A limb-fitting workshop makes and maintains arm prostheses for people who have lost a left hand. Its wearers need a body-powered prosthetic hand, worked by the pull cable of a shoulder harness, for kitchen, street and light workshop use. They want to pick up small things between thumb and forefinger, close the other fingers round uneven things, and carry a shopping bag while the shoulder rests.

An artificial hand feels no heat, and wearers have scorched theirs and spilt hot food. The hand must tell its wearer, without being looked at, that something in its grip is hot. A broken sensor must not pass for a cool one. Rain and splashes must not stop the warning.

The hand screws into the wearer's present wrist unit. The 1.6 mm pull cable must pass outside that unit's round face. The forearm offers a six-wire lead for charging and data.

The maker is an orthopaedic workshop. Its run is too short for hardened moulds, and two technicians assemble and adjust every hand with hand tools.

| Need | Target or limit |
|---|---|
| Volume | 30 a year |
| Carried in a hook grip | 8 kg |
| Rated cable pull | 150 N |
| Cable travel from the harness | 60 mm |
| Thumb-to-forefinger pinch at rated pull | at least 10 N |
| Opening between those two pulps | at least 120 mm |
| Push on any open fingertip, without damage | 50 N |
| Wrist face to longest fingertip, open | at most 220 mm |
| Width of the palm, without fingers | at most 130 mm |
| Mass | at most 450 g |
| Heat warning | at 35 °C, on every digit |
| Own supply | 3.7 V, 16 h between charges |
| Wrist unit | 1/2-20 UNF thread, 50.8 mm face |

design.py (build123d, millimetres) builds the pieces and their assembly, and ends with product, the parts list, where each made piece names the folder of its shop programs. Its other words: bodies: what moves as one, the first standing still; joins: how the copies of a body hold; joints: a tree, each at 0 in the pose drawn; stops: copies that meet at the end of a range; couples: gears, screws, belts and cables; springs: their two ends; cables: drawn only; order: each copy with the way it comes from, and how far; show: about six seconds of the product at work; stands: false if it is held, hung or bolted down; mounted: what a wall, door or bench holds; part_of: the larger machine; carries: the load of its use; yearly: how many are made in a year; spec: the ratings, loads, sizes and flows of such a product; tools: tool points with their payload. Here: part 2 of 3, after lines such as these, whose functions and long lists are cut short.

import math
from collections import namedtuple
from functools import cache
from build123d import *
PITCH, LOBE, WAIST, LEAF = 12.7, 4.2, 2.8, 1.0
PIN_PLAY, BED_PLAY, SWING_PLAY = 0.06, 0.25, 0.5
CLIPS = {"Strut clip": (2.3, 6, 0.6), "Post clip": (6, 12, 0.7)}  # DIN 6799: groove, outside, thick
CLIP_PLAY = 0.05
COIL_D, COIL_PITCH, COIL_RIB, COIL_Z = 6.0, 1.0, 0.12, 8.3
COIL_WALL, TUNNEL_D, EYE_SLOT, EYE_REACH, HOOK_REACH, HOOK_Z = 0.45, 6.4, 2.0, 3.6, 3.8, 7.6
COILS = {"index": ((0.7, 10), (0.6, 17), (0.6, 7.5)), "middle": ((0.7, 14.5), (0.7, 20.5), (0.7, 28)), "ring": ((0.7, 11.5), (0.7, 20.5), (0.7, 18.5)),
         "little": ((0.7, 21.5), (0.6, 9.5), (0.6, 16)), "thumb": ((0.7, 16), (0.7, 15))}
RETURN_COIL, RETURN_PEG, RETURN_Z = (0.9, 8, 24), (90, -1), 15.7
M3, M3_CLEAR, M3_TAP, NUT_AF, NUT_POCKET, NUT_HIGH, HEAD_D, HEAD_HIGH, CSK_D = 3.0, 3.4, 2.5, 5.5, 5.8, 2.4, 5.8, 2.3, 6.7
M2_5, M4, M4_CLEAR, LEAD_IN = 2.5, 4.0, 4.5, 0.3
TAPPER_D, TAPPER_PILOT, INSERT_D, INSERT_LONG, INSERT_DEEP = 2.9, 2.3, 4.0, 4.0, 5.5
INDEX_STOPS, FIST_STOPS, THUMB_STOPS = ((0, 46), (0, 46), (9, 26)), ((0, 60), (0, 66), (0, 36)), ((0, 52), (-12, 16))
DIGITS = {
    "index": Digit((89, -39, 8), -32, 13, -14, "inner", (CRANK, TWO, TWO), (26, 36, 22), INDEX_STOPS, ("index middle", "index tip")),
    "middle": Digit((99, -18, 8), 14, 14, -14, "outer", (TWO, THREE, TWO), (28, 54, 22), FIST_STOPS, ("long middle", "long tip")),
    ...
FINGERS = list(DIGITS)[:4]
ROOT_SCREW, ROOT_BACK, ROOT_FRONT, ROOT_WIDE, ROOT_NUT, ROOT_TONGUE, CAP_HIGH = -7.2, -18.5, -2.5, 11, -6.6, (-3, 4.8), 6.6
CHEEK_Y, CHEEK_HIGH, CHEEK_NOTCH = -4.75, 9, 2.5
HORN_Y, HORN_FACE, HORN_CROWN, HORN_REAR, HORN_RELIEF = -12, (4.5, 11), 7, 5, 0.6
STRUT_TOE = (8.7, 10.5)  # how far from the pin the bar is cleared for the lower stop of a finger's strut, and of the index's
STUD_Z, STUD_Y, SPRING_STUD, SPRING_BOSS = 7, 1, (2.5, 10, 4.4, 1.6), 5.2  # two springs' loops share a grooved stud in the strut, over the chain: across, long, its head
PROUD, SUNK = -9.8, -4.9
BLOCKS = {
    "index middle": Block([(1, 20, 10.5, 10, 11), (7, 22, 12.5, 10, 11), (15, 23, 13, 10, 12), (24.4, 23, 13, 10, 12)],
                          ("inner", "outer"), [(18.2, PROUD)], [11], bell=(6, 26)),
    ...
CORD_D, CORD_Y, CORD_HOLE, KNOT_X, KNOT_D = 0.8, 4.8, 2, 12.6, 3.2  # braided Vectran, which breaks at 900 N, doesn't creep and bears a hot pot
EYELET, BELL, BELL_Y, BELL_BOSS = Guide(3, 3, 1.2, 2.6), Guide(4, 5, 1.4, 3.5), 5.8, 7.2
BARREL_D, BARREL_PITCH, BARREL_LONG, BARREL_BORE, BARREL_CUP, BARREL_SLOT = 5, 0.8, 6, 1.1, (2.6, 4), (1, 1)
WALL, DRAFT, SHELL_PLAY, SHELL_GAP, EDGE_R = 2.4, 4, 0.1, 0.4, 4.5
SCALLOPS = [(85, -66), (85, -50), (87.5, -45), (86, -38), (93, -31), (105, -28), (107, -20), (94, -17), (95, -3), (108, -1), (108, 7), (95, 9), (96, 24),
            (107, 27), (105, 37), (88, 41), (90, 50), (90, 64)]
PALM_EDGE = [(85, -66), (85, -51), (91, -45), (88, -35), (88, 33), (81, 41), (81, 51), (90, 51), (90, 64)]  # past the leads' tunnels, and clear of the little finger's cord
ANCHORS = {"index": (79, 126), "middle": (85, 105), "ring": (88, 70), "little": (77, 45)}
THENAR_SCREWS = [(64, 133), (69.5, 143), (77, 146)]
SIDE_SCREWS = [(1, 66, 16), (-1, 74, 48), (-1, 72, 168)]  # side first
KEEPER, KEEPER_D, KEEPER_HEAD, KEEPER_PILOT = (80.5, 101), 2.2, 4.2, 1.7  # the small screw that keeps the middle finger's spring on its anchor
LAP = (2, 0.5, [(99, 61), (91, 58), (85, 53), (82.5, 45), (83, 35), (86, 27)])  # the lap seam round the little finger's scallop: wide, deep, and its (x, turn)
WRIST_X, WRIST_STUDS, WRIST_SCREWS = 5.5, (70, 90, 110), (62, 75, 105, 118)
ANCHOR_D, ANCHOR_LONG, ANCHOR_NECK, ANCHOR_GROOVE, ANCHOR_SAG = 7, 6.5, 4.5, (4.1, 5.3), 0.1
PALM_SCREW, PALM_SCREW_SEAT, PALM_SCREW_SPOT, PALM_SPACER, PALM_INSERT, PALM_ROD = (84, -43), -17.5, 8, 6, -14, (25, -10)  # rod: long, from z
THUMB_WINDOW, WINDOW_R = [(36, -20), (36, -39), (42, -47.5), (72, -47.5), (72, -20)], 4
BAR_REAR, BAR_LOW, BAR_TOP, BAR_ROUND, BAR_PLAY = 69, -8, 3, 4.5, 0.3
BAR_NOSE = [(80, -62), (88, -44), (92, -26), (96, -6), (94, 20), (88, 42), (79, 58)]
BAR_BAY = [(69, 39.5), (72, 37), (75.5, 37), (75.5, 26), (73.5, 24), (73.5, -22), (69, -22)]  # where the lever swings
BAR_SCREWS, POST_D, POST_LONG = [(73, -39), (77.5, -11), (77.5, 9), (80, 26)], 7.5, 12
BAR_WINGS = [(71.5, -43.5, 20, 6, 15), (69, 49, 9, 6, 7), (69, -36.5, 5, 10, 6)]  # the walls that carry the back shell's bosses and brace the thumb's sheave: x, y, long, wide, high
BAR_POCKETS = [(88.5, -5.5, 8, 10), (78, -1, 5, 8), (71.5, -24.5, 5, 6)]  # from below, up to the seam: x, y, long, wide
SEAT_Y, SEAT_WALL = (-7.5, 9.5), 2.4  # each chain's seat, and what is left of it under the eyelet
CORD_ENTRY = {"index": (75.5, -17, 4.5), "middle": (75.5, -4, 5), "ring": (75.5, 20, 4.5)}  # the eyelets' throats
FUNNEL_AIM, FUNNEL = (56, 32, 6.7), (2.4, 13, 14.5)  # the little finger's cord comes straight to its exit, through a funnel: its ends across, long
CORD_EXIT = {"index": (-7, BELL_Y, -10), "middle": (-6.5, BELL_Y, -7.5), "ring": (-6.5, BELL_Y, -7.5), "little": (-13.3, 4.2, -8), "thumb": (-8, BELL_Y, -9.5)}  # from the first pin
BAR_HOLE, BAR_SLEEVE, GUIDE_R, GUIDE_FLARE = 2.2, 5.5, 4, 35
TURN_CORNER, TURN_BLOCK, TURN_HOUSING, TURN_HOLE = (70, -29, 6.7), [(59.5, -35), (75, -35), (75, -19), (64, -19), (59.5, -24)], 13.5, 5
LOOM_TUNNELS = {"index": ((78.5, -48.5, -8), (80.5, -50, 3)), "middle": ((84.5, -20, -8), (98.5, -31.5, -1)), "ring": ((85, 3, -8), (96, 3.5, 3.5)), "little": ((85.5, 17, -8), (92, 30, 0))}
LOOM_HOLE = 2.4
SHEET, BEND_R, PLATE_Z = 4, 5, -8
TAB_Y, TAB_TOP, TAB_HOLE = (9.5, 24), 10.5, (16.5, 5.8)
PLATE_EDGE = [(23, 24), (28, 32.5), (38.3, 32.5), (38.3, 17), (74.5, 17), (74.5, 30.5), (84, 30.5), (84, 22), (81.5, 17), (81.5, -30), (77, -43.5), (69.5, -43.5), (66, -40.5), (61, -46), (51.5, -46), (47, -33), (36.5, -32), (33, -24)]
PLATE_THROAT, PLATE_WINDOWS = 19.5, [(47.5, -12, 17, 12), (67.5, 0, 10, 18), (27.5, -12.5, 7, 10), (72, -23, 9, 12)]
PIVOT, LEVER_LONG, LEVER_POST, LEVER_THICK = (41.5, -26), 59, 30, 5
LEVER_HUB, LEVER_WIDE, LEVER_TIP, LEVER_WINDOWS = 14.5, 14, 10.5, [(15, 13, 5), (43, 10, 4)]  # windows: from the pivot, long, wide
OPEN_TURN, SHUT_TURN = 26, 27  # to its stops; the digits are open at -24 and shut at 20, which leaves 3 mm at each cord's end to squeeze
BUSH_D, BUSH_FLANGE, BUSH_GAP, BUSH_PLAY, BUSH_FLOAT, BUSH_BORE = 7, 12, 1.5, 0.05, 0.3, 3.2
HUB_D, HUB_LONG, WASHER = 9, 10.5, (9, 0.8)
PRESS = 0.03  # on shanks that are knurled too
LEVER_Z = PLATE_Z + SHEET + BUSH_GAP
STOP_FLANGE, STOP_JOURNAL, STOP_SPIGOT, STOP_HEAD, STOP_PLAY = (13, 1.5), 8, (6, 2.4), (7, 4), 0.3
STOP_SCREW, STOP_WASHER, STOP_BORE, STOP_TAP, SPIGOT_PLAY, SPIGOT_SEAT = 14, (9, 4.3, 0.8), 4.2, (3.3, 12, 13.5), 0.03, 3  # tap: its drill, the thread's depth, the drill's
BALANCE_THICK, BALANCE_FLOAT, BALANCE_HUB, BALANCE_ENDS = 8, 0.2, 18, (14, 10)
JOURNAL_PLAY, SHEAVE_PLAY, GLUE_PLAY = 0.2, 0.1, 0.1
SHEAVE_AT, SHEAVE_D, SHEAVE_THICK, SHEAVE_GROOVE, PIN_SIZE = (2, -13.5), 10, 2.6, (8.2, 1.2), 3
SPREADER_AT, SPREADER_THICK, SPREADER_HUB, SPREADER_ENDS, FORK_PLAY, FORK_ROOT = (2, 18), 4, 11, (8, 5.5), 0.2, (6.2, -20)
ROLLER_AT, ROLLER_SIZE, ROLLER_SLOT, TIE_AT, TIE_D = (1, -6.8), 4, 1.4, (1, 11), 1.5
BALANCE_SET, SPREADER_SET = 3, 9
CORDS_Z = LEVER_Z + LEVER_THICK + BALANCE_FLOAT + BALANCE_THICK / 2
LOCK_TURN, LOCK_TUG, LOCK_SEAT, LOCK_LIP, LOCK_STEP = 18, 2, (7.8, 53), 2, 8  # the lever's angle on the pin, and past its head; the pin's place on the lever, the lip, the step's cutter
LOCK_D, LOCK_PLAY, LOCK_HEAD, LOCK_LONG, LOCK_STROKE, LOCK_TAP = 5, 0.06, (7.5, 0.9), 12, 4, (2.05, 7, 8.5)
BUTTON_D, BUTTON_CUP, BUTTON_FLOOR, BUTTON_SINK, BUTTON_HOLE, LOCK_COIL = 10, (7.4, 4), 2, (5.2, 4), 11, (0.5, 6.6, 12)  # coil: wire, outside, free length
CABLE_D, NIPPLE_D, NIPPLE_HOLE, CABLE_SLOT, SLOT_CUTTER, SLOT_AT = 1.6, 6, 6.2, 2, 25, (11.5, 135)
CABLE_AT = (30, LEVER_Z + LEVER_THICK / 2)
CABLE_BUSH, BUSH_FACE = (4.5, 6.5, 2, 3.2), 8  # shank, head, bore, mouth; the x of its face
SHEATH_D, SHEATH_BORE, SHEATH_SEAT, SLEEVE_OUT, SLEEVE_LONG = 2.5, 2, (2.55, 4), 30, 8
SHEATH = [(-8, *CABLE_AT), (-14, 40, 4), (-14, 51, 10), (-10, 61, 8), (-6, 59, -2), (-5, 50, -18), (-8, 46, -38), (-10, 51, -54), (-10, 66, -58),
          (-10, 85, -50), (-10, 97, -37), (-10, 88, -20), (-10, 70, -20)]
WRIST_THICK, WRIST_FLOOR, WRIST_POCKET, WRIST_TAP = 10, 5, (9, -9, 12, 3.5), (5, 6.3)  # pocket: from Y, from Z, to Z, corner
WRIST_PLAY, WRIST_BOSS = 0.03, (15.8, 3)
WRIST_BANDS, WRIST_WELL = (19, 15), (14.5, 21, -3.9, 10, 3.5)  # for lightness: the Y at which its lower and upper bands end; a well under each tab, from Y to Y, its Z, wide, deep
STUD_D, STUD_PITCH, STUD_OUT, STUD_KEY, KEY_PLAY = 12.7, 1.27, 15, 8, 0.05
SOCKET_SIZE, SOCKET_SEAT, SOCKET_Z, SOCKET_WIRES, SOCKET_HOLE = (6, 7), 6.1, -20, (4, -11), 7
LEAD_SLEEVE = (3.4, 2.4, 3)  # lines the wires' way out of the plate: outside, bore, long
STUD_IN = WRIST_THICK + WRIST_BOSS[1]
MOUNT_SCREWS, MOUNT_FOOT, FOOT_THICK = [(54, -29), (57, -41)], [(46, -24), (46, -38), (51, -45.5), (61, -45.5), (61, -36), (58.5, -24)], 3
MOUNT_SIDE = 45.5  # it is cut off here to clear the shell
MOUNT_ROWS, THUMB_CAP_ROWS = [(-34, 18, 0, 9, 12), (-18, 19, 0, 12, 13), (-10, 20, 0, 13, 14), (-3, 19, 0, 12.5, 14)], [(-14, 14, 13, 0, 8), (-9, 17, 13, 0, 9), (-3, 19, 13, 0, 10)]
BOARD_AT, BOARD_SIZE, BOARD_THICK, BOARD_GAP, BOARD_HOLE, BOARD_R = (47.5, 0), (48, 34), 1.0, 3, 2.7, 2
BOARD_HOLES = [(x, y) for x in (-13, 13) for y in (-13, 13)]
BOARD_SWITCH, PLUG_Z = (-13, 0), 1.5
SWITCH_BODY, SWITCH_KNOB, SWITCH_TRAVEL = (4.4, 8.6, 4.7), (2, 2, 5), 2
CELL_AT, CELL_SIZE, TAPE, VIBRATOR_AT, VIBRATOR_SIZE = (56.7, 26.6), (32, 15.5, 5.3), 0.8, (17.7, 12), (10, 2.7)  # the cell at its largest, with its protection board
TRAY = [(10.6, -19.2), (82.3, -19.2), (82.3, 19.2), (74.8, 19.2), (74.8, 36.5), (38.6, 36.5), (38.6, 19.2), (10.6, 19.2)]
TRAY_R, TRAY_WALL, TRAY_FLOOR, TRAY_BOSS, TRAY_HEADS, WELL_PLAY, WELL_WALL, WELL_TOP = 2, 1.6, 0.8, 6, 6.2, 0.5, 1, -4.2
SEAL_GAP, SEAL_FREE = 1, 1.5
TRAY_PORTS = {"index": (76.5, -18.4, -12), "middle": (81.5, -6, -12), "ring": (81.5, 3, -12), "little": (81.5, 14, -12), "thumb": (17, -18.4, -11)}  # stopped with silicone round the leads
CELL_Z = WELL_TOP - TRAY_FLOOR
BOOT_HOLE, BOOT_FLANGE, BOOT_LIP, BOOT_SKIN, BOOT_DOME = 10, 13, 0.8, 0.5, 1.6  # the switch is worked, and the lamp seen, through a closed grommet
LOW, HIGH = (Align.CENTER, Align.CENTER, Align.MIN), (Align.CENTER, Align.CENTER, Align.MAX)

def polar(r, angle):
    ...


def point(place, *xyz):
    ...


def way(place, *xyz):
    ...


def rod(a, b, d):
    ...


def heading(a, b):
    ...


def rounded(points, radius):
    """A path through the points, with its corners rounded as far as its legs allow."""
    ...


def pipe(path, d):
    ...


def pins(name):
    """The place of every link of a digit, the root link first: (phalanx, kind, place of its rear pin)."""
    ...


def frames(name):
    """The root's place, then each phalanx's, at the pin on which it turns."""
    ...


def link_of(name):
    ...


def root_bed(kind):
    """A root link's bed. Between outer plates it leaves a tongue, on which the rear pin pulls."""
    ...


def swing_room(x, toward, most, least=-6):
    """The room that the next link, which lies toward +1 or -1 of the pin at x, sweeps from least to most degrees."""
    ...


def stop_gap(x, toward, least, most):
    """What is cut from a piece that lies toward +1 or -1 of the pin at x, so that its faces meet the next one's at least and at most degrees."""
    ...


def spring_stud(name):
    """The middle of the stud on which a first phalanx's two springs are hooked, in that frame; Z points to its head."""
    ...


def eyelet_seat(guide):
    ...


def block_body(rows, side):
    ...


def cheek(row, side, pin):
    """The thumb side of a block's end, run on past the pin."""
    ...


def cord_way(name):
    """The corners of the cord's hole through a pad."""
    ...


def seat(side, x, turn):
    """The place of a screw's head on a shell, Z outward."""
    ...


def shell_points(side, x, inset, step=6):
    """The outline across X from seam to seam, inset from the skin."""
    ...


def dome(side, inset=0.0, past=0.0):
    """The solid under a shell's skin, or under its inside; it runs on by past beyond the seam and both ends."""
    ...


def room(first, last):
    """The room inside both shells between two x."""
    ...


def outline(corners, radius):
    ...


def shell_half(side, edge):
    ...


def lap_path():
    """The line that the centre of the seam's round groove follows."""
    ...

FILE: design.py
def make_back_shell():
    with BuildPart() as shell:
        add(shell_half(1, SCALLOPS))
        add(pipe(lap_path(), LAP[0]), mode=Mode.SUBTRACT)
        with Locations(seat(1, *KEEPER)):
            Cylinder(KEEPER_PILOT / 2, 3 * WALL, mode=Mode.SUBTRACT)
    return shell.part


def make_palm_shell():
    with BuildPart() as shell:
        add(shell_half(-1, PALM_EDGE))
        with BuildSketch():
            add(outline(THUMB_WINDOW, WINDOW_R))
            with Locations(point(BOARD, *BOARD_SWITCH, 0).project_to_plane(Plane.XY)):
                Circle(BOOT_HOLE / 2)
            with Locations(LOCK_AT):
                Circle(BUTTON_HOLE / 2)
            with Locations(PALM_SCREW):
                Circle(M3_CLEAR / 2)
            with Locations((WRIST_X, 0)):
                Circle(SOCKET_HOLE / 2)
        extrude(amount=-40, mode=Mode.SUBTRACT)
        with Locations((*PALM_SCREW, PALM_SCREW_SEAT)):
            Cylinder(PALM_SCREW_SPOT / 2, 5, align=HIGH, mode=Mode.SUBTRACT)
    return shell.part


# The frame

LEVER = Pos(*PIVOT, LEVER_Z)
BALANCE = Pos(point(LEVER, 0, LEVER_POST, CORDS_Z - LEVER_Z)) * Rot(Z=BALANCE_SET)
SHEAVE = BALANCE * Pos(*SHEAVE_AT, 0)
SPREADER = Pos(point(BALANCE, *SPREADER_AT, 0)) * Rot(Z=SPREADER_SET)
BOARD = Pos(*BOARD_AT, PLATE_Z - BOARD_GAP) * Rot(X=180)
SWITCH = BOARD * Pos(*BOARD_SWITCH, BOARD_THICK)
KNOB = SWITCH * Pos(0, -SWITCH_TRAVEL / 2, SWITCH_BODY[2])  # switched on
POST = LEVER * Pos(0, LEVER_POST, LEVER_THICK)
LOCK_AT = tuple(point(LEVER * Rot(Z=LOCK_TURN), *LOCK_SEAT, 0))[:2]
LOCK = Pos(*LOCK_AT, PLATE_Z + SHEET)
SHEAVE_R = (SHEAVE_GROOVE[0] + CORD_D) / 2


def cord_start(name):
    """Where a digit's cord leaves the sheave or the spreader."""
    place, at, r = (SHEAVE, (0, 0), SHEAVE_GROOVE[0] / 2) if name in ("thumb", "index") else (SPREADER, ROLLER_AT, ROLLER_SIZE / 2)
    if name == "little":
        return point(SPREADER, TIE_AT[0] + (SPREADER_ENDS[1] + CORD_D) / 2, TIE_AT[1], 0)
    centre = point(place, *at, 0)
    reach, r = cord_corners(name)[0] - centre, r + CORD_D / 2
    turn = math.acos(r / math.hypot(reach.X, reach.Y)) * (1 if name in ("index", "ring") else -1)
    return centre + polar(r, math.degrees(math.atan2(reach.Y, reach.X) + turn))


def cord_corners(name):
    """Where a cord turns into the knuckle bar, and where it leaves the bar or the thumb mount."""
    return Vector({**CORD_ENTRY, "little": FUNNEL_AIM, "thumb": TURN_CORNER}[name]), point(frames(name)[0], *CORD_EXIT[name])


def bell_place(at, outward):
    return Plane(at + outward.normalized() * BELL.long / 2, z_dir=outward).location


@cache
def cord_exit(name):
    """The mouth of the eyelet by which it leaves, Z outward. Its axis lies midway between the cord's way in and its ways out in the open and the shut hand."""
    d, (entry, at) = DIGITS[name], cord_corners(name)
    ways = []
    for end in (0, 1):
        place = frames(name)[0]
        for k in range(len(d.links) - 1):
            place *= frames(name)[k].inverse() * frames(name)[k + 1] * Rot(Y=d.stops[k][end] - d.bent[k])
        ways.append(heading(at, point(place, *cord_way(d.blocks[0])[0])))
    return bell_place(at, heading(entry, at) + ways[0] + ways[1])


def cord_entry(name):
    """The mouth of the eyelet by which a finger's cord enters the bar, Z outward; the eyelet halves the cord's turn."""
    at, onward = cord_corners(name)
    return bell_place(at, heading(at, cord_start(name)) + heading(onward, at))


@cache
def thumb_turn():
    """The place of the thumb's sheave, X toward the middle of the cord's wrap, and half the angle of that wrap."""
    corner, onward = cord_corners("thumb")
    back, on = heading(corner, cord_start("thumb")), heading(corner, onward)
    half, inward = back.get_angle(on) / 2, (back + on).normalized()
    return Plane(corner + inward * SHEAVE_R / math.sin(math.radians(half)), x_dir=-inward, z_dir=on.cross(back)).location, 90 - half


def thumb_hole():
    """Where the thumb's cord passes through the base plate."""
    corner, onward = cord_corners("thumb")
    return tuple(corner + (onward - corner) * ((PLATE_Z + SHEET / 2 - corner.Z) / (onward.Z - corner.Z)))[:2]


def cord_channel(name, d=BAR_HOLE):
    """The straight hole between those two corners, on whose wall the cord doesn't bear."""
    return rod(*cord_corners(name), d)


@cache
def entry_seat():
    """An entry eyelet's seat and the flare before it."""
    r, deep = (BELL.d + GLUE_PLAY) / 2, 4
    return turned((0, -BELL.long), (r, -BELL.long), (r, 0), (r + deep * math.tan(math.radians(GUIDE_FLARE)), deep), (0, deep))


def root_seat(name):
    """What is cut from the knuckle bar or the thumb mount for a root link, the cord's exit and the strut."""
    d, finger = DIGITS[name], name in FINGERS
    most, (x, y, z) = d.stops[0][1], CORD_EXIT[name]
    with BuildPart() as cut:
        add(swing_room(0, 1, most + d.links[0][0]))
        if d.root == "inner":  # the outer plates that follow straddle a tongue, which walls the screw and bears its nut
            with Locations((ROOT_TONGUE[0], 0, ROOT_NUT)):
                Box(5, ROOT_TONGUE[1], -ROOT_NUT, align=(Align.MAX, Align.CENTER, Align.MIN), mode=Mode.SUBTRACT)
        add(root_bed(d.root))
        cap_rear, chain_rear = (ROOT_BACK, ROOT_BACK) if finger else (THUMB_CAP_ROWS[0][0], -PITCH - LOBE)
        with Locations((cap_rear - 0.5, 0, 0)):  # room for the cap
            Box(ROOT_FRONT - cap_rear + 0.8, ROOT_WIDE + 0.4 if finger else 40, 14, align=(Align.MIN, Align.CENTER, Align.MIN))
        with Locations((chain_rear - 0.5, 0, 0)):  # and for the chain to come in
            Box(40, -2 * CHEEK_Y, 14, align=(Align.MIN, Align.CENTER, Align.MIN))
        with Locations((ROOT_SCREW, 0, 0)):
            Cylinder(M3_CLEAR / 2, 20, align=HIGH)
        with BuildSketch(Plane.XY.offset(ROOT_NUT if finger else SUNK)):
            with Locations((ROOT_SCREW, 0)):
                RegularPolygon(NUT_POCKET / 2, 6, major_radius=False)
        extrude(amount=-20)
        add(frames(name)[0].inverse() * cord_exit(name) * eyelet_seat(BELL))
        with Locations((x + 1.5, y, z + CORD_D)):  # the cord swings down from its eyelet as the joint bends
            Box(20, BAR_HOLE, 16, align=(Align.MIN, Align.CENTER, Align.MAX))
        if finger:
            toe = polar(STRUT_TOE[name == "index"], -90 - most / 2)
            with BuildSketch(Plane.XZ.offset(-CHEEK_Y)):
                Polygon(toe, toe + polar(30, -most - d.links[0][0]), (30, 14), (0, 14),
                        (0, HORN_FACE[0]), (-HORN_RELIEF, HORN_FACE[0] - 2), polar(HORN_RELIEF / math.sin(math.radians(most / 2)), -90 - most / 2), align=None)
            extrude(amount=CHEEK_Y - HORN_Y + SWING_PLAY)
    return frames(name)[0] * cut.part


def spring_peg(d, low):
    """The half section of a peg's top, from z = low, with the groove for the return spring's hook at z = 0."""
    half = (ANCHOR_GROOVE[1] - ANCHOR_GROOVE[0]) / 2
    return [(d / 2, low), (d / 2, -half), (ANCHOR_NECK / 2, -half), (ANCHOR_NECK / 2, half), (d / 2, half), (d / 2, half + 1), (d / 2 - LEAD_IN, half + 1 + LEAD_IN), (0, half + 1 + LEAD_IN)]


def make_knuckle_bar():
    posts = [*(seat(1, *spot) for spot in THENAR_SCREWS), *(seat(*spot) for spot in SIDE_SCREWS)]
    (turn, wrap), pocket, funnel = thumb_turn(), SHEAVE_D / 2 + 1.5 * FORK_PLAY, cord_corners("little")[1]
    with BuildPart() as bar:
        with BuildSketch(Plane.XY.offset(BAR_LOW)):
            with BuildLine():
                Spline(*BAR_NOSE)
                Polyline(BAR_NOSE[-1], (BAR_REAR, BAR_NOSE[-1][1]), *BAR_BAY, (BAR_REAR, BAR_NOSE[0][1]), BAR_NOSE[0])
            make_face()
        extrude(amount=BAR_TOP - BAR_LOW)
        fillet(bar.edges().filter_by(GeomType.BSPLINE), BAR_ROUND)
        for name in FINGERS:  # a seat for each chain, and the horn that stops its knuckle
            deep = SEAT_WALL + BELL.d / 2 - CORD_EXIT[name][2]
            with Locations(frames(name)[0] * Pos(ROOT_BACK, SEAT_Y[0], -deep)):
                Box(ROOT_FRONT - ROOT_BACK, SEAT_Y[1] - SEAT_Y[0], deep, align=Align.MIN)
            with BuildSketch(Plane(frames(name)[0] * Plane.XZ.offset(-CHEEK_Y).location)):
                Polygon((ROOT_BACK, -deep), (ROOT_FRONT, -deep), (0, 0), (0, HORN_FACE[1]), (-HORN_CROWN, HORN_FACE[1]), (ROOT_BACK, HORN_REAR), align=None)
            extrude(amount=CHEEK_Y - HORN_Y)
        with Locations(*posts):  # bosses for the shells' screws
            Cylinder(POST_D / 2, POST_LONG, align=HIGH)
        for x, y, long, wide, high in BAR_WINGS:
            with BuildSketch(Plane.XY.offset(BAR_TOP - 1)):
                with Locations((x, y)):
                    RectangleRounded(long, wide, 2)
            extrude(amount=high)
        with Locations((*PALM_SCREW, BAR_LOW + 3)):
            Cylinder(POST_D / 2, 16, align=HIGH)
        for x, y, z in CORD_ENTRY.values():  # bosses for the eyelets
            add(rod((x - 2, y, z), (x + GUIDE_R, y, z), 2 * GUIDE_R))
        add([cord_channel(name, BAR_SLEEVE) for name in CORD_ENTRY])
        extrude(Pos(Z=BAR_TOP) * outline(TURN_BLOCK, 2), BAR_TOP - PLATE_Z - SHEET, dir=(0, 0, -1))
        with Locations(turn):
            Cylinder(TURN_HOUSING / 2, BALANCE_THICK)
        add(Pos(*RETURN_PEG, RETURN_Z) * turned((0, -RETURN_Z), *spring_peg(ANCHOR_D, -RETURN_Z)))
        add(room(58, 104), mode=Mode.INTERSECT)
        with BuildSketch(Plane(turn * Rot(Z=-wrap))):  # the sheave's pocket, open toward the lever; its wall keeps the cord in the groove
            Circle(pocket)
            Polygon(polar(pocket, 30), polar(pocket, 150), polar(pocket, 150) + polar(15, -120), polar(pocket, 30) + polar(15, -60), align=None)
        extrude(amount=SHEAVE_THICK / 2 + FORK_PLAY, both=True, mode=Mode.SUBTRACT)
        with Locations(turn * Pos(0, 0, -BALANCE_THICK / 2)):
            Cylinder((PIN_SIZE + GLUE_PLAY) / 2, 3 * BALANCE_THICK, align=LOW, mode=Mode.SUBTRACT)
        with BuildSketch(Plane.XY.offset(PLATE_Z + SHEET)):  # the rebate for the base plate and the tray
            Polygon(*reversed(PLATE_EDGE), align=None)
            add(outline(TRAY, TRAY_R))
            offset(amount=BAR_PLAY)
        extrude(amount=-16, mode=Mode.SUBTRACT)
        with BuildSketch():
            for x, y, long, wide in BAR_POCKETS:
                with Locations((x, y)):
                    RectangleRounded(long, wide, 2)
        extrude(amount=BAR_LOW, mode=Mode.SUBTRACT)
        add([root_seat(name) for name in FINGERS], mode=Mode.SUBTRACT)
        add([cord_channel(name) for name in (*CORD_ENTRY, "thumb")], mode=Mode.SUBTRACT)
        add([cord_entry(name) * entry_seat() for name in CORD_ENTRY], mode=Mode.SUBTRACT)
        with Locations(Plane(funnel, z_dir=heading(funnel, FUNNEL_AIM)).offset(BELL.throat)):
            Cone(FUNNEL[0] / 2, FUNNEL[1] / 2, FUNNEL[2], align=LOW, mode=Mode.SUBTRACT)
        add([rod(Vector(a) - heading(a, b) * 4, Vector(b) + heading(a, b) * 2, LOOM_HOLE) for a, b in LOOM_TUNNELS.values()], mode=Mode.SUBTRACT)
        with Locations(*posts):
            Cylinder(TAPPER_PILOT / 2, POST_LONG - 1.5, align=HIGH, mode=Mode.SUBTRACT)
        with Locations(*((*at, PLATE_Z + SHEET) for at in BAR_SCREWS), (*PALM_SCREW, PALM_INSERT)):
            Cylinder(INSERT_D / 2, INSERT_DEEP, align=LOW, mode=Mode.SUBTRACT)
        with Locations((*PALM_SCREW, PALM_INSERT)):
            Cylinder(INSERT_D / 2 + 0.5, 10, align=HIGH, mode=Mode.SUBTRACT)
    return bar.part


def make_thumb_mount():
    root, inserts = frames("thumb")[0], [(*at, PLATE_Z) for at in MOUNT_SCREWS]
    with BuildPart() as mount:
        add([root * block_body(MOUNT_ROWS, -1), root * cheek(MOUNT_ROWS[-1], -1, 0)])
        split(bisect_by=Plane.XY.offset(PLATE_Z), keep=Keep.BOTTOM)
        split(bisect_by=Plane.XZ.offset(MOUNT_SIDE), keep=Keep.BOTTOM)
        with Locations(cord_exit("thumb")):
            Cylinder(BELL_BOSS / 2, BELL.long + 2, align=HIGH)
        add(root * stop_gap(0, -1, *THUMB_STOPS[0]), mode=Mode.SUBTRACT)
        with BuildSketch(Plane.XY.offset(PLATE_Z)):
            add(outline(MOUNT_FOOT, 3))
        extrude(amount=-FOOT_THICK)
        with Locations(*inserts):
            Cylinder(POST_D / 2, 8, align=HIGH)
            Cylinder(INSERT_D / 2, INSERT_DEEP, align=HIGH, mode=Mode.SUBTRACT)
        add([root_seat("thumb"), cord_channel("thumb")], mode=Mode.SUBTRACT)
    return mount.part


@cache
def plate_outline(rear):
    """The base plate's plan, its two tabs running back to x = rear."""
    tab = [(PLATE_THROAT, TAB_Y[0]), (rear, TAB_Y[0]), (rear, TAB_Y[1])]
    short = math.degrees(STOP_PLAY / LEVER_POST)
    with BuildSketch() as plan:
        Polygon(*((x, -y) for x, y in tab), *reversed(PLATE_EDGE), *reversed(tab), align=None)
        fillet(plan.vertices().filter_by(lambda v: v.X > 16), 2)
        for x, y, long, wide in PLATE_WINDOWS:
            with Locations((x, y)):
                RectangleRounded(long, wide, 3, mode=Mode.SUBTRACT)
        with BuildLine(mode=Mode.PRIVATE) as travel:  # the stop post's slot
            CenterArc(PIVOT, LEVER_POST, 90 - OPEN_TURN + short, OPEN_TURN + SHUT_TURN - 2 * short)
        SlotArc(travel.wire(), STOP_HEAD[0] + 2 * STOP_PLAY, mode=Mode.SUBTRACT)
    return plan.sketch


def board_screws():
    return [point(BOARD, *at, 0) for at in BOARD_HOLES]


def make_base_plate():
    heel, top = WRIST_FLOOR + SHEET + BEND_R, PLATE_Z + SHEET
    with BuildPart() as plate:
        extrude(Pos(Z=PLATE_Z) * plate_outline(heel), SHEET, dir=(0, 0, 1))
        with BuildSketch(Plane.XZ.offset(TAB_Y[0]), Plane.XZ.offset(-TAB_Y[1])):  # the two tabs, bent up
            with Locations((heel, top + BEND_R)):
                Circle(BEND_R + SHEET)
                Circle(BEND_R, mode=Mode.SUBTRACT)
                Rectangle(BEND_R + SHEET, BEND_R + SHEET, align=Align.MAX, mode=Mode.INTERSECT)
            with Locations((WRIST_FLOOR, top + BEND_R)):
                Rectangle(SHEET, TAB_TOP - top - BEND_R, align=Align.MIN)
        extrude(amount=TAB_Y[1] - TAB_Y[0])
        for side in (-1, 1):
            add(rod((0, side * TAB_HOLE[0], TAB_HOLE[1]), (heel, side * TAB_HOLE[0], TAB_HOLE[1]), M4_CLEAR), mode=Mode.SUBTRACT)
        with Locations((*PIVOT, top)):
            Hole(M3 / 2)
        for at, d in ((LOCK_AT, LOCK_D), (thumb_hole(), TURN_HOLE)):
            with Locations((*at, top)):
                CounterSinkHole(d / 2, d / 2 + LEAD_IN, counter_sink_angle=90)
        with Locations(*((p.X, p.Y, top) for p in board_screws())):
            Hole(M2_5 / 2)
        with Locations(*((*at, top) for at in BAR_SCREWS)):
            Hole(M3_CLEAR / 2)
        with Locations(*((*at, top) for at in MOUNT_SCREWS)):
            CounterSinkHole(M3_CLEAR / 2, CSK_D / 2, counter_sink_angle=90)
    return plate.part


@cache
def wrist_outline(inset):
    """The oval inside the shells' collar, as arcs; the sketch's x and y are the hand's Y and Z."""
    with BuildSketch() as oval:
        with BuildLine():
            for side in (1, -1):
                points = [(p.Y, p.Z) for p in shell_points(side, WRIST_X, inset, 9)]
                for k in range(0, len(points) - 2, 2):
                    ThreePointArc(*points[k:k + 3])
        make_face()
    return oval.sketch


@cache
def wrist_pocket(side):
    inner, low, high, corner = WRIST_POCKET
    with BuildSketch() as pocket:
        with Locations((side * (inner + 17), (low + high) / 2)):
            RectangleRounded(34, high - low, corner)
        with Locations(*((side * (end + 10), z) for end, z in zip(WRIST_BANDS, (-10, 10)))):
            Rectangle(20, 20)
    return pocket.sketch


def wrist_holes():
    return [seat(1, WRIST_X, turn) for turn in WRIST_STUDS] + [seat(-1, WRIST_X, turn) for turn in WRIST_SCREWS]

def make_wrist_plate():
    with BuildPart() as plate:
        with BuildSketch(Plane.YZ):
            add(wrist_outline(WALL + WRIST_PLAY))
        extrude(amount=WRIST_THICK)
        with BuildSketch(Plane.YZ.offset(WRIST_FLOOR)):
            add([wrist_pocket(1), wrist_pocket(-1)])
        extrude(amount=WRIST_THICK, mode=Mode.SUBTRACT)
        near, far, z, wide, deep = WRIST_WELL
        with BuildSketch(Plane.YZ.offset(WRIST_FLOOR)):
            with Locations(*((side * (near + far) / 2, z) for side in (-1, 1))):
                SlotCenterToCenter(far - near, wide)
        extrude(amount=-deep, mode=Mode.SUBTRACT)
        with Locations(Plane.YZ.offset(STUD_IN)):
            Cylinder(WRIST_BOSS[0] / 2, WRIST_BOSS[1], align=HIGH)
            CounterSinkHole(STUD_D / 2, STUD_D / 2 + LEAD_IN, counter_sink_angle=90)
        with Locations(Plane.YZ.offset(WRIST_THICK)):
            with Locations((TAB_HOLE[0], TAB_HOLE[1]), (-TAB_HOLE[0], TAB_HOLE[1])):
                Hole(M4 / 2)
            with Locations((*CABLE_AT, WRIST_FLOOR - WRIST_THICK)):
                CounterSinkHole(CABLE_BUSH[0] / 2, CABLE_BUSH[0] / 2 + LEAD_IN, counter_sink_angle=90)
        with Locations(*wrist_holes()):
            Cylinder(M3 / 2, WALL + WRIST_TAP[0], align=HIGH, mode=Mode.SUBTRACT)
            Cylinder(M3_TAP / 2, WALL + WRIST_TAP[1], align=HIGH, mode=Mode.SUBTRACT)
        bore, z = SOCKET_WIRES
        add([rod((WRIST_X, 0, SOCKET_Z), (WRIST_X, 0, SOCKET_Z + SOCKET_SIZE[1]), SOCKET_SEAT), rod((WRIST_X, 0, SOCKET_Z), (WRIST_X, 0, z + bore / 2), bore),
             rod((WRIST_X, 0, z), (WRIST_THICK, 0, z), bore - 0.5)], mode=Mode.SUBTRACT)
        with Locations((WRIST_X, 0, SOCKET_Z + SOCKET_SIZE[1])):  # the drill's point
            Cone(SOCKET_SEAT / 2, 0, 0.3 * SOCKET_SEAT, align=LOW, mode=Mode.SUBTRACT)
    return plate.part


def turned(*profile):
    """A piece turned about Z from its half section, (radius, z)."""
    with BuildPart() as piece:
        with BuildSketch(Plane.XZ):
            Polygon(*profile, align=None)
        revolve(axis=Axis.Z)
    return piece.part


def make_wrist_stud():
    r, long = STUD_D / 2, STUD_IN + STUD_OUT
    with BuildPart() as stud:
        add(turned((0, -long), (r - 1, -long), (r, 1 - long), (r, 0), (0, 0)))
        Hole(STUD_KEY / 2)
        with BuildSketch():
            RegularPolygon(STUD_KEY / 2 + KEY_PLAY, 6, major_radius=False)
        extrude(amount=-STUD_KEY, mode=Mode.SUBTRACT)
    return stud.part


def make_pivot_bush():
    r, high = (BUSH_D - BUSH_PLAY) / 2, BUSH_GAP + HUB_LONG + BUSH_FLOAT
    return turned((BUSH_BORE / 2, 0), (BUSH_FLANGE / 2, 0), (BUSH_FLANGE / 2, BUSH_GAP), (r, BUSH_GAP), (r, high - 0.3), (r - 0.3, high), (BUSH_BORE / 2, high))


def make_lever_hub():
    r, bore = (HUB_D + PRESS) / 2, BUSH_D / 2
    return turned((bore, 0), (r - 0.3, 0), (r, 0.3), (r, HUB_LONG), (bore, HUB_LONG))


def make_stop_post():
    """Its origin is the lever's top face."""
    flange, journal, spigot, low = STOP_FLANGE[0] / 2, (STOP_JOURNAL - JOURNAL_PLAY) / 2, (STOP_SPIGOT[0] - SPIGOT_PLAY) / 2, -STOP_SPIGOT[1]
    (groove, _, thick), high, hook = CLIPS["Post clip"], BALANCE_THICK + 2 * BALANCE_FLOAT, RETURN_Z - POST.position.Z
    over = high + thick + CLIP_PLAY
    with BuildPart() as post:
        add(turned((0, low), (spigot - LEAD_IN, low), (spigot, low + LEAD_IN), (spigot, 0), (flange, 0), (flange, STOP_FLANGE[1]), (journal, STOP_FLANGE[1]), (journal, high),
                   (groove / 2, high), (groove / 2, over), *((r, hook + z) for r, z in spring_peg(2 * journal, over - hook))))
        with Locations((0, 0, low)):
            for d, deep in ((STOP_BORE, -low), (M4, STOP_TAP[1]), STOP_TAP[::2]):
                Cylinder(d / 2, deep, align=LOW, mode=Mode.SUBTRACT)
    return post.part


def make_lock_pin():
    """Its origin is under its head, on the base plate."""
    r, (head, thick) = (LOCK_D - LOCK_PLAY) / 2, LOCK_HEAD
    with BuildPart() as pin:
        add(turned((0, -LOCK_LONG), (r - LEAD_IN, -LOCK_LONG), (r, LEAD_IN - LOCK_LONG), (r, 0), (head / 2, 0), (head / 2, thick), (0, thick)))
        with Locations((0, 0, -LOCK_LONG)):
            for d, deep in ((M2_5, LOCK_TAP[1]), LOCK_TAP[::2]):
                Cylinder(d / 2, deep, align=LOW, mode=Mode.SUBTRACT)
    return pin.part


def make_lock_button():
    """Its origin is the pin's end. The spring stands in its cup, whose rim stops on the base plate."""
    r, (cup, rim), (sink, deep), bore = BUTTON_D / 2, BUTTON_CUP, BUTTON_SINK, BOARD_HOLE / 2
    end = -BUTTON_FLOOR - deep
    return turned((bore, 0), (bore, -BUTTON_FLOOR), (sink / 2, -BUTTON_FLOOR), (sink / 2, end), (r - 1, end), (r, end + 1), (r, rim), (cup / 2, rim), (cup / 2, 0))


def make_tensioner():
    with BuildPart() as barrel:
        add(make_rod(BARREL_D, 0, BARREL_LONG))
        with Locations((0, 0, BARREL_LONG)):
            CounterBoreHole(BARREL_BORE / 2, BARREL_CUP[0] / 2, BARREL_CUP[1])
            Box(2 * BARREL_D, *BARREL_SLOT, align=HIGH, mode=Mode.SUBTRACT)
    return barrel.part


@cache
def tray_walls():
    with BuildPart() as walls:
        with BuildSketch(Plane.XY.offset(PLATE_Z)):
            add(outline(TRAY, TRAY_R))
            offset(amount=-TRAY_WALL, mode=Mode.SUBTRACT)
        extrude(amount=-15)
    return walls.part


def make_tray():
    well = [size + 2 * WELL_PLAY for size in CELL_SIZE[:2]]
    with BuildPart() as tray:
        add(tray_walls())
        add(dome(-1, WALL + SEAL_GAP), mode=Mode.INTERSECT)
        extrude(Pos(Z=PLATE_Z) * outline(TRAY, TRAY_R), TRAY_FLOOR, dir=(0, 0, -1))
        with Locations((*CELL_AT, WELL_TOP)):
            Box(*(size + 2 * WELL_WALL for size in well), WELL_TOP - PLATE_Z, align=HIGH)
        fillet(tray.edges().filter_by(Axis.Z).group_by(Axis.Z)[-1], TRAY_R)
        with Locations((*CELL_AT, CELL_Z)):
            Box(*well, CELL_SIZE[2] + 2 * TAPE, align=HIGH, mode=Mode.SUBTRACT)
        with Locations(*board_screws()):
            Cylinder(TRAY_BOSS / 2, BOARD_GAP, align=LOW)
            Hole(BOARD_HOLE / 2)
        with Locations(*((*at, PLATE_Z) for at in BAR_SCREWS[1:3])):  # room for two screws' heads
            Cylinder(TRAY_HEADS / 2, TRAY_FLOOR, align=HIGH, mode=Mode.SUBTRACT)
        for x, y, z in TRAY_PORTS.values():
            across = Vector(0, TRAY_WALL) if y < TRAY[0][1] + TRAY_WALL else Vector(TRAY_WALL, 0)
            add(rod(Vector(x, y, z) - across, Vector(x, y, z) + across, LOOM_HOLE), mode=Mode.SUBTRACT)
        add(rod((WRIST_THICK, 0, SOCKET_WIRES[1]), (STUD_IN, 0, SOCKET_WIRES[1]), LEAD_SLEEVE[0]), mode=Mode.SUBTRACT)
    return tray.part


def make_tray_seal():
    """Drawn at its free height, which the palm shell squeezes by a third."""
    with BuildPart() as seal:
        add(tray_walls())
        add(dome(-1, WALL + SEAL_GAP - SEAL_FREE), mode=Mode.INTERSECT)
        add(dome(-1, WALL + SEAL_GAP), mode=Mode.SUBTRACT)
    return seal.part


def make_sheave():
    r, root, bore, half, groove = SHEAVE_D / 2, SHEAVE_GROOVE[0] / 2, (PIN_SIZE + SHEAVE_PLAY) / 2, SHEAVE_THICK / 2, SHEAVE_GROOVE[1] / 2
    return turned((bore, -half), (r, -half), (r, -groove), (root, -groove), (root, groove), (r, groove), (r, half), (bore, half))


def arms(hub, *ends):
    """A lever's plan: a round hub, and an arm that tapers from it to each round end, (centre, diameter)."""
    with BuildSketch() as plan:
        Circle(hub / 2)
        for at, d in ends:
            at = Vector(at)
            heading, turn = math.degrees(math.atan2(at.Y, at.X)), math.degrees(math.acos((hub - d) / 2 / at.length))
            with BuildLine():
                Polyline(at + polar(d / 2, heading + turn), polar(hub / 2, heading + turn), polar(hub / 2, heading - turn), at + polar(d / 2, heading - turn))
                ThreePointArc(at + polar(d / 2, heading - turn), at + polar(d / 2, heading), at + polar(d / 2, heading + turn))
            make_face()
    return plan.sketch


def make_balance():
    r = SHEAVE_D / 2 + 1.5 * FORK_PLAY
    with BuildPart() as balance:
        extrude(arms(BALANCE_HUB, *zip((SHEAVE_AT, SPREADER_AT), BALANCE_ENDS)), BALANCE_THICK / 2, both=True)
        with BuildSketch():  # the sheave's pocket, whose wall keeps the cord in the groove
            with Locations(SHEAVE_AT):
                Circle(r)
                Polygon(polar(r, -140), polar(r, -140) + polar(20, -50), polar(r, 130) + polar(20, 40), polar(r, 130), align=None)
        extrude(amount=SHEAVE_THICK / 2 + FORK_PLAY, both=True, mode=Mode.SUBTRACT)
        with Locations(Rot(Z=FORK_ROOT[1]) * Pos(Y=FORK_ROOT[0])):  # the spreader's fork, slanted to clear the middle finger's cord
            Box(30, 30, SPREADER_THICK + 2 * FORK_PLAY, align=(Align.CENTER, Align.MIN, Align.CENTER), mode=Mode.SUBTRACT)
        Hole(STOP_JOURNAL / 2)
        with Locations((0, 0, -BALANCE_THICK / 2)):  # room for the post's flange
            Cylinder(STOP_FLANGE[0] / 2 + STOP_PLAY, STOP_FLANGE[1], align=LOW, mode=Mode.SUBTRACT)
        with Locations(SHEAVE_AT, SPREADER_AT):
            Hole((PIN_SIZE + GLUE_PLAY) / 2)
    return balance.part


def make_spreader():
    with BuildPart() as spreader:
        extrude(arms(SPREADER_HUB, *zip((ROLLER_AT, TIE_AT), SPREADER_ENDS)), SPREADER_THICK / 2, both=True)
        with Locations(Pos(*ROLLER_AT, 0) * Rot(Z=30) * Pos(0, ROLLER_SIZE / 2 + 1.5 * CORD_D, 0)):  # the slot in which the cord goes round the roller
            Box(30, 20, ROLLER_SLOT, align=(Align.CENTER, Align.MAX, Align.CENTER), mode=Mode.SUBTRACT)
        Hole((PIN_SIZE + JOURNAL_PLAY) / 2)
        for at, d in ((ROLLER_AT, ROLLER_SIZE + GLUE_PLAY), (TIE_AT, TIE_D)):
            with Locations(at):
                Hole(d / 2)
    return spreader.part


def make_anchor_nut():
    r, (a, b) = ANCHOR_D / 2, ANCHOR_GROOVE
    return turned((M3 / 2, 0), (M3 / 2, -ANCHOR_LONG), (r, -ANCHOR_LONG), (r, -b), (ANCHOR_NECK / 2, -b), (ANCHOR_NECK / 2, -a), (r, -a), (r, -1), (r - 1, 0))


def make_cable_bush():
    r, head, bore, mouth = ((d + over) / 2 for d, over in zip(CABLE_BUSH, (PRESS, 0, 0, 0)))
    seat, floor, high = SHEATH_SEAT[0] / 2, SHEATH_SEAT[1] - WRIST_FLOOR, BUSH_FACE - WRIST_FLOOR
    return turned((bore, floor), (seat, floor), (seat, -WRIST_FLOOR), (r - 0.3, -WRIST_FLOOR), (r, 0.3 - WRIST_FLOOR), (r, 0), (head, 0), (head, high),
                  (mouth, high), (bore, high - mouth + bore))


def lever_outline():
    with BuildSketch() as plan:
        add(Pos(0, LEVER_POST) * arms(LEVER_WIDE, ((0, -LEVER_POST), LEVER_HUB), ((0, LEVER_LONG - LEVER_POST), LEVER_TIP)))
        for r, long, wide in LEVER_WINDOWS:
            with Locations((0, r)):
                SlotOverall(long, wide, rotation=90, mode=Mode.SUBTRACT)
    return plan.sketch


def make_lever():
    with BuildPart() as lever:
        extrude(lever_outline(), LEVER_THICK, dir=(0, 0, 1))
        with Locations((*LOCK_SEAT, LOCK_LIP)):  # the lock pin's seat, and the step over which its head hooks
            Hole(LOCK_D / 2)
            Cylinder(LOCK_STEP / 2, LEVER_THICK, align=LOW, mode=Mode.SUBTRACT)
        for r, d, deep in ((0, HUB_D, LEVER_THICK), (LEVER_POST, STOP_SPIGOT[0], SPIGOT_SEAT)):
            with Locations((0, r, LEVER_THICK)):
                CounterSinkHole(d / 2, d / 2 + LEAD_IN, deep, counter_sink_angle=90)
        with Locations((0, LEVER_POST, LEVER_THICK - SPIGOT_SEAT)):  # the post's screw passes under the drill's point
            CounterSinkHole(STOP_BORE / 2, STOP_SPIGOT[0] / 2, counter_sink_angle=118)
        with Locations((0, LEVER_LONG, LEVER_THICK)):
            CounterSinkHole(NIPPLE_HOLE / 2, NIPPLE_HOLE / 2 + LEAD_IN, counter_sink_angle=90)
            Box(CABLE_SLOT, LEVER_TIP, LEVER_THICK / 2, align=(Align.CENTER, Align.MIN, Align.MAX), mode=Mode.SUBTRACT)  # the slit that lets the cable in
        with Locations(Vector(0, LEVER_LONG, LEVER_THICK / 2) + polar(*SLOT_AT)):  # the slot in which it swings
            Cylinder(SLOT_CUTTER / 2, CABLE_SLOT, mode=Mode.SUBTRACT)
    return lever.part


def make_board():
    with BuildPart() as board:
        with BuildSketch():
            RectangleRounded(*BOARD_SIZE, BOARD_R)
            with Locations(*BOARD_HOLES):
                Circle(BOARD_HOLE / 2, mode=Mode.SUBTRACT)
        extrude(amount=BOARD_THICK)
    return board.part


# The springs

Hook = namedtuple("Hook", "body centre axis seat")


def screw_hook(body, place, x, toward):
    """The eye round a block's screw; the two springs on one screw lie one above the other."""
    return Hook(body, point(place, x, 0, COIL_Z + 0.4 * toward), way(place, 0, 0, 1), M3 / 2)


def stud_hook(body, place, toward):
    """The eye round a strut's stud; the two springs on one stud lie side by side."""
    return Hook(body, point(place, 0, 0, 0.4 * toward), way(place, 0, 0, 1), SPRING_STUD[0] / 2)


def over_joint(place, bent):
    """The corner of a spring that lies over the pin at place."""
    return point(place, -COIL_Z * math.tan(math.radians(bent / 2)), 0, COIL_Z)


# How the bare springs bow on their way, in the first phalanx's frame. They are drawn lying in these bows; once hooked on they pull straighter
KNUCKLE_BOWS = {"index": [(1, 0, 10.5)], "middle": [(-2, 2.5, 8.6)], "ring": [(-1.5, 0, 8.5)], "little": [(-8.5, -1.8, 11.2), (-1.5, -6, 14.6), (4.5, -6.5, 14.2), (5.6, -1.4, 11.5)]}
INDEX_BOW, INDEX_END = [(17.5, 0, 13), (21, 0, 15), (26, 0, 11)], (8.5, 0, 9)


@cache
def spring_run(name, joint):
    """The corners of a spring's axis, and its two hooks."""
    d, places, bodies = DIGITS[name], frames(name), link_of(name)
    place, stud = places[joint + 1], places[1] * spring_stud(name)
    beside = lambda toward: stud.position + way(places[1], toward * HOOK_REACH, 0, HOOK_Z - STUD_Z)
    if name in FINGERS and joint == 0:
        anchor = seat(1, *ANCHORS[name]) * Pos(0, 0, -WALL - ANCHOR_SAG - sum(ANCHOR_GROOVE) / 2)
        bows, up = [point(place, *p) for p in KNUCKLE_BOWS[name]], way(anchor, 0, 0, 1)
        toward = (bows[0] - anchor.position).project_to_plane(Plane((0, 0, 0), z_dir=up)).normalized()
        start, end = anchor.position + toward * (ANCHOR_D / 2 + 0.7), point(place, *INDEX_END) if name == "index" else beside(-1)
        return [start, start + toward * 2.5, *bows, end], Hook("palm", anchor.position, up, ANCHOR_NECK / 2), stud_hook(bodies[1], stud, -1)
    x = BLOCKS[d.blocks[joint - len(d.links)]].screws[0][0]
    end, eye = point(place, x - EYE_REACH, 0, COIL_Z), screw_hook(bodies[joint + 1], place, x, -1)
    corner = over_joint(place, d.bent[joint])
    if name in FINGERS and joint == 1:
        start = [point(places[1], *p) for p in INDEX_BOW] if name == "index" else [beside(1)]
        return [*start, corner, end], stud_hook(bodies[1], stud, 1), eye
    x = BLOCKS[d.blocks[0]].screws[0][0] if joint else ROOT_SCREW
    return [point(places[joint], x + EYE_REACH, 0, COIL_Z), corner, end], screw_hook(bodies[joint], places[joint], x, 1), eye


def return_run():
    post, peg = Vector(POST.position.X, POST.position.Y, RETURN_Z), Vector(*RETURN_PEG, RETURN_Z)
    reach = heading(post, peg) * (STOP_JOURNAL / 2 + 1)
    return [post + reach, peg - reach], *(Hook(body, at, Vector(0, 0, 1), ANCHOR_NECK / 2) for body, at in (("lever", post), ("palm", peg)))


def hook_wire(end, ahead, hook, wire, d):
    """The wire from the coil's last turn round its screw or stud and back to the coil; in the groove of an anchor nut or a peg it is an open hook."""
    off, radius, is_open = (hook.centre - end).dot(hook.axis), hook.seat + wire / 2 + 0.01, hook.seat == ANCHOR_NECK / 2
    side = hook.axis.cross(ahead).normalized() * math.sqrt(max(((d - min(wire, 0.7)) / 2 - 0.15) ** 2 - off ** 2, 0))
    root, other = (p - hook.axis * (p - hook.centre).dot(hook.axis) for p in (end - ahead * 0.5 + side, end - ahead * 0.5 - side))
    plane = Plane(hook.centre, x_dir=root - hook.centre, z_dir=hook.axis)
    touch = lambda p: math.degrees(math.acos(radius / (p - hook.centre).length))
    back = plane.to_local_coords(other)
    last = touch(root) + 190 if is_open else 360 - math.degrees(math.atan2(back.Y, back.X)) - touch(other)
    arc = [plane.from_local_coords(polar(radius, -a)) for a in (touch(root), (touch(root) + last) / 2, last)]
    home = [] if is_open else [Edge.make_line(arc[-1], other)]
    return pipe(Wire([Edge.make_line(root, arc[0]), Edge.make_three_point_arc(*arc), *home]), wire - 0.04)


def coil(corners, rear, front, wire, d=COIL_D):
    """A bought extension spring as it lies; its turns are drawn as ribs"""
    path = rounded(corners, 16)
    steps, across, planes = 2 * round(path.length / COIL_PITCH), Vector(0.3, 1, 0.2), []
    for k in range(steps + 1):
        ahead = path % (k / steps)
        across = (across - ahead * across.dot(ahead)).normalized()
        planes.append(Plane(path @ (k / steps), x_dir=across, z_dir=ahead))
    bore = [planes[0].offset(-0.5), *planes[2:-1:2], planes[-1].offset(0.5)]
    with BuildPart() as spring:
        add(Solid.make_loft([Wire.make_circle(d / 2 - (0 if k % 2 else COIL_RIB), p) for k, p in enumerate(planes)], ruled=True))
        add(Solid.make_loft([Wire.make_circle(d / 2 - COIL_WALL, p) for p in bore], ruled=True), mode=Mode.SUBTRACT)
        add(hook_wire(path @ 0, -(path % 0), rear, wire, d))
        add(hook_wire(path @ 1, path % 1, front, wire, d))
    return spring.part


def make_spring(name, joint):
    return coil(*spring_run(name, joint), COILS[name][joint][0])


def make_return_spring():
    return coil(*return_run(), *RETURN_COIL[:2])


# Bought hardware

def make_slotted_screw(long, d=M3, head=HEAD_D):
    high = HEAD_HIGH * head / HEAD_D
    with BuildPart() as screw:
        with BuildSketch(Plane.XZ):
            with BuildLine():
                Polyline((0, high), (0, -long), (d / 2 - 0.35, -long), (d / 2, 0.35 - long), (d / 2, 0), (head / 2, 0), (head / 2, 0.5))
                TangentArc((0, high), (head / 2, 0.5), tangent=(1, 0))
            make_face()
        revolve(axis=Axis.Z)
        with Locations((0, 0, 1)):
            Box(0.8, 8, 3, align=LOW, mode=Mode.SUBTRACT)
    return screw.part


def make_socket_screw(d, long, head, high, key, sunk=False):
    with BuildPart() as screw:
        top = [(d / 2, (d - head) / 2), (head / 2, 0), (0, 0)] if sunk else [(d / 2, 0), (head / 2, 0), (head / 2, high - 0.3), (head / 2 - 0.3, high), (0, high)]
        add(turned((0, -long), (d / 2 - 0.3, -long), (d / 2, 0.3 - long), *top))
        with BuildSketch(Plane.XY.offset(high)):
            RegularPolygon(key / 2, 6, major_radius=False)
        extrude(amount=-0.5 * d, mode=Mode.SUBTRACT)
    return screw.part


def make_nut(corners=6, af=NUT_AF):
    with BuildPart() as nut:
        with BuildSketch():
            RegularPolygon(af / 2, corners, major_radius=False)
            Circle(M3 / 2, mode=Mode.SUBTRACT)
        extrude(amount=NUT_HIGH)
        add(turned((0, 0), (af, 0), (af, NUT_HIGH - 0.29 * af), (af / 2, NUT_HIGH), (0, NUT_HIGH)), mode=Mode.INTERSECT)
    return nut.part


def make_tube(d, bore, low, high):
    return turned((bore / 2, low), (d / 2, low), (d / 2, high), (bore / 2, high))


def make_rod(d, low, high):
    r = d / 2
    return turned((0, low), (r - 0.3, low), (r, low + 0.3), (r, high - 0.3), (r - 0.3, high), (0, high))


def make_eyelet(guide):
    r, mouth = guide.d / 2, guide.mouth / 2
    with BuildPart() as eyelet:
        with BuildSketch(Plane.XZ):
            with BuildLine():
                Polyline((mouth, 0), (r, 0), (r, -guide.long), (mouth, -guide.long))
                ThreePointArc((mouth, -guide.long), (guide.throat / 2, -guide.long / 2), (mouth, 0))
            make_face()
        revolve(axis=Axis.Z)
    return eyelet.part


def make_clip(groove, d, thick):
    with BuildPart() as clip:
        with BuildSketch():
            Circle(d / 2)
            Circle(groove / 2, mode=Mode.SUBTRACT)
            Rectangle(d, 0.85 * groove, align=(Align.MIN, Align.CENTER), mode=Mode.SUBTRACT)
        extrude(amount=thick)
    return clip.part


def make_spring_stud():
    d, long, head, high = SPRING_STUD
    with BuildPart() as stud:
        with BuildSketch(Plane.XZ):
            with BuildLine():
                Polyline((0, high), (0, -long), (d / 2 - LEAD_IN, -long), (d / 2, LEAD_IN - long), (d / 2, 0), (head / 2, 0))
                TangentArc((0, high), (head / 2, 0), tangent=(1, 0))
            make_face()
        revolve(axis=Axis.Z)
    return stud.part


def make_switch():
    with BuildPart() as case:
        Box(*SWITCH_BODY, align=LOW)
    return case.part


def make_switch_knob():
    with BuildPart() as knob:
        Box(*SWITCH_KNOB, align=LOW)
        chamfer(knob.edges().group_by(Axis.Z)[-1], LEAD_IN)
    return knob.part


def make_boot():
    """Its origin is in the shell's skin, Z outward."""
    r, lip, bore, top = BOOT_HOLE / 2, BOOT_FLANGE / 2, BOOT_HOLE / 2 - BOOT_LIP, BOOT_DOME
    return turned((0, top - BOOT_SKIN), (bore - 1, top - BOOT_SKIN), (bore, 0), (bore, -WALL - BOOT_LIP), (lip - BOOT_SKIN, -WALL - BOOT_LIP), (lip, -WALL), (r, -WALL), (r, 0),
                  (lip, 0), (lip - BOOT_SKIN, BOOT_LIP), (bore, BOOT_LIP), (bore - BOOT_LIP, top), (0, top))


@cache
def sheath_path():
    return rounded([(SHEATH_SEAT[1], *CABLE_AT), *SHEATH], 60)


def make_sheath():
    with BuildPart() as sheath:
        with BuildSketch(Plane(sheath_path() @ 0, z_dir=(-1, 0, 0))):
            Circle(SHEATH_D / 2)
            Circle(SHEATH_BORE / 2, mode=Mode.SUBTRACT)
        sweep(path=sheath_path())
    return sheath.part


def make_tape():
    with BuildPart() as tape:
        Box(*CELL_SIZE[:2], TAPE, align=HIGH)
    return tape.part


def make_cell():
    with BuildPart() as cell:
        Box(*CELL_SIZE, align=HIGH)
        fillet(cell.edges().filter_by(Axis.X), 1.2)
    return cell.part


# Where every copy stands

def chain_of(name):
    """A digit's links: (phalanx, piece, place). In a bare first phalanx each outer link has its extended pin away from the joint."""
    for n, (k, kind, place) in enumerate(pins(name)):
        if name in FINGERS and k == 1 and kind == "outer":
            yield k, "Pin link", place * Pos(PITCH, 0, 0) * Rot(Y=180) if n == 1 else place
        else:
            yield k, f"{kind.title()} link", place
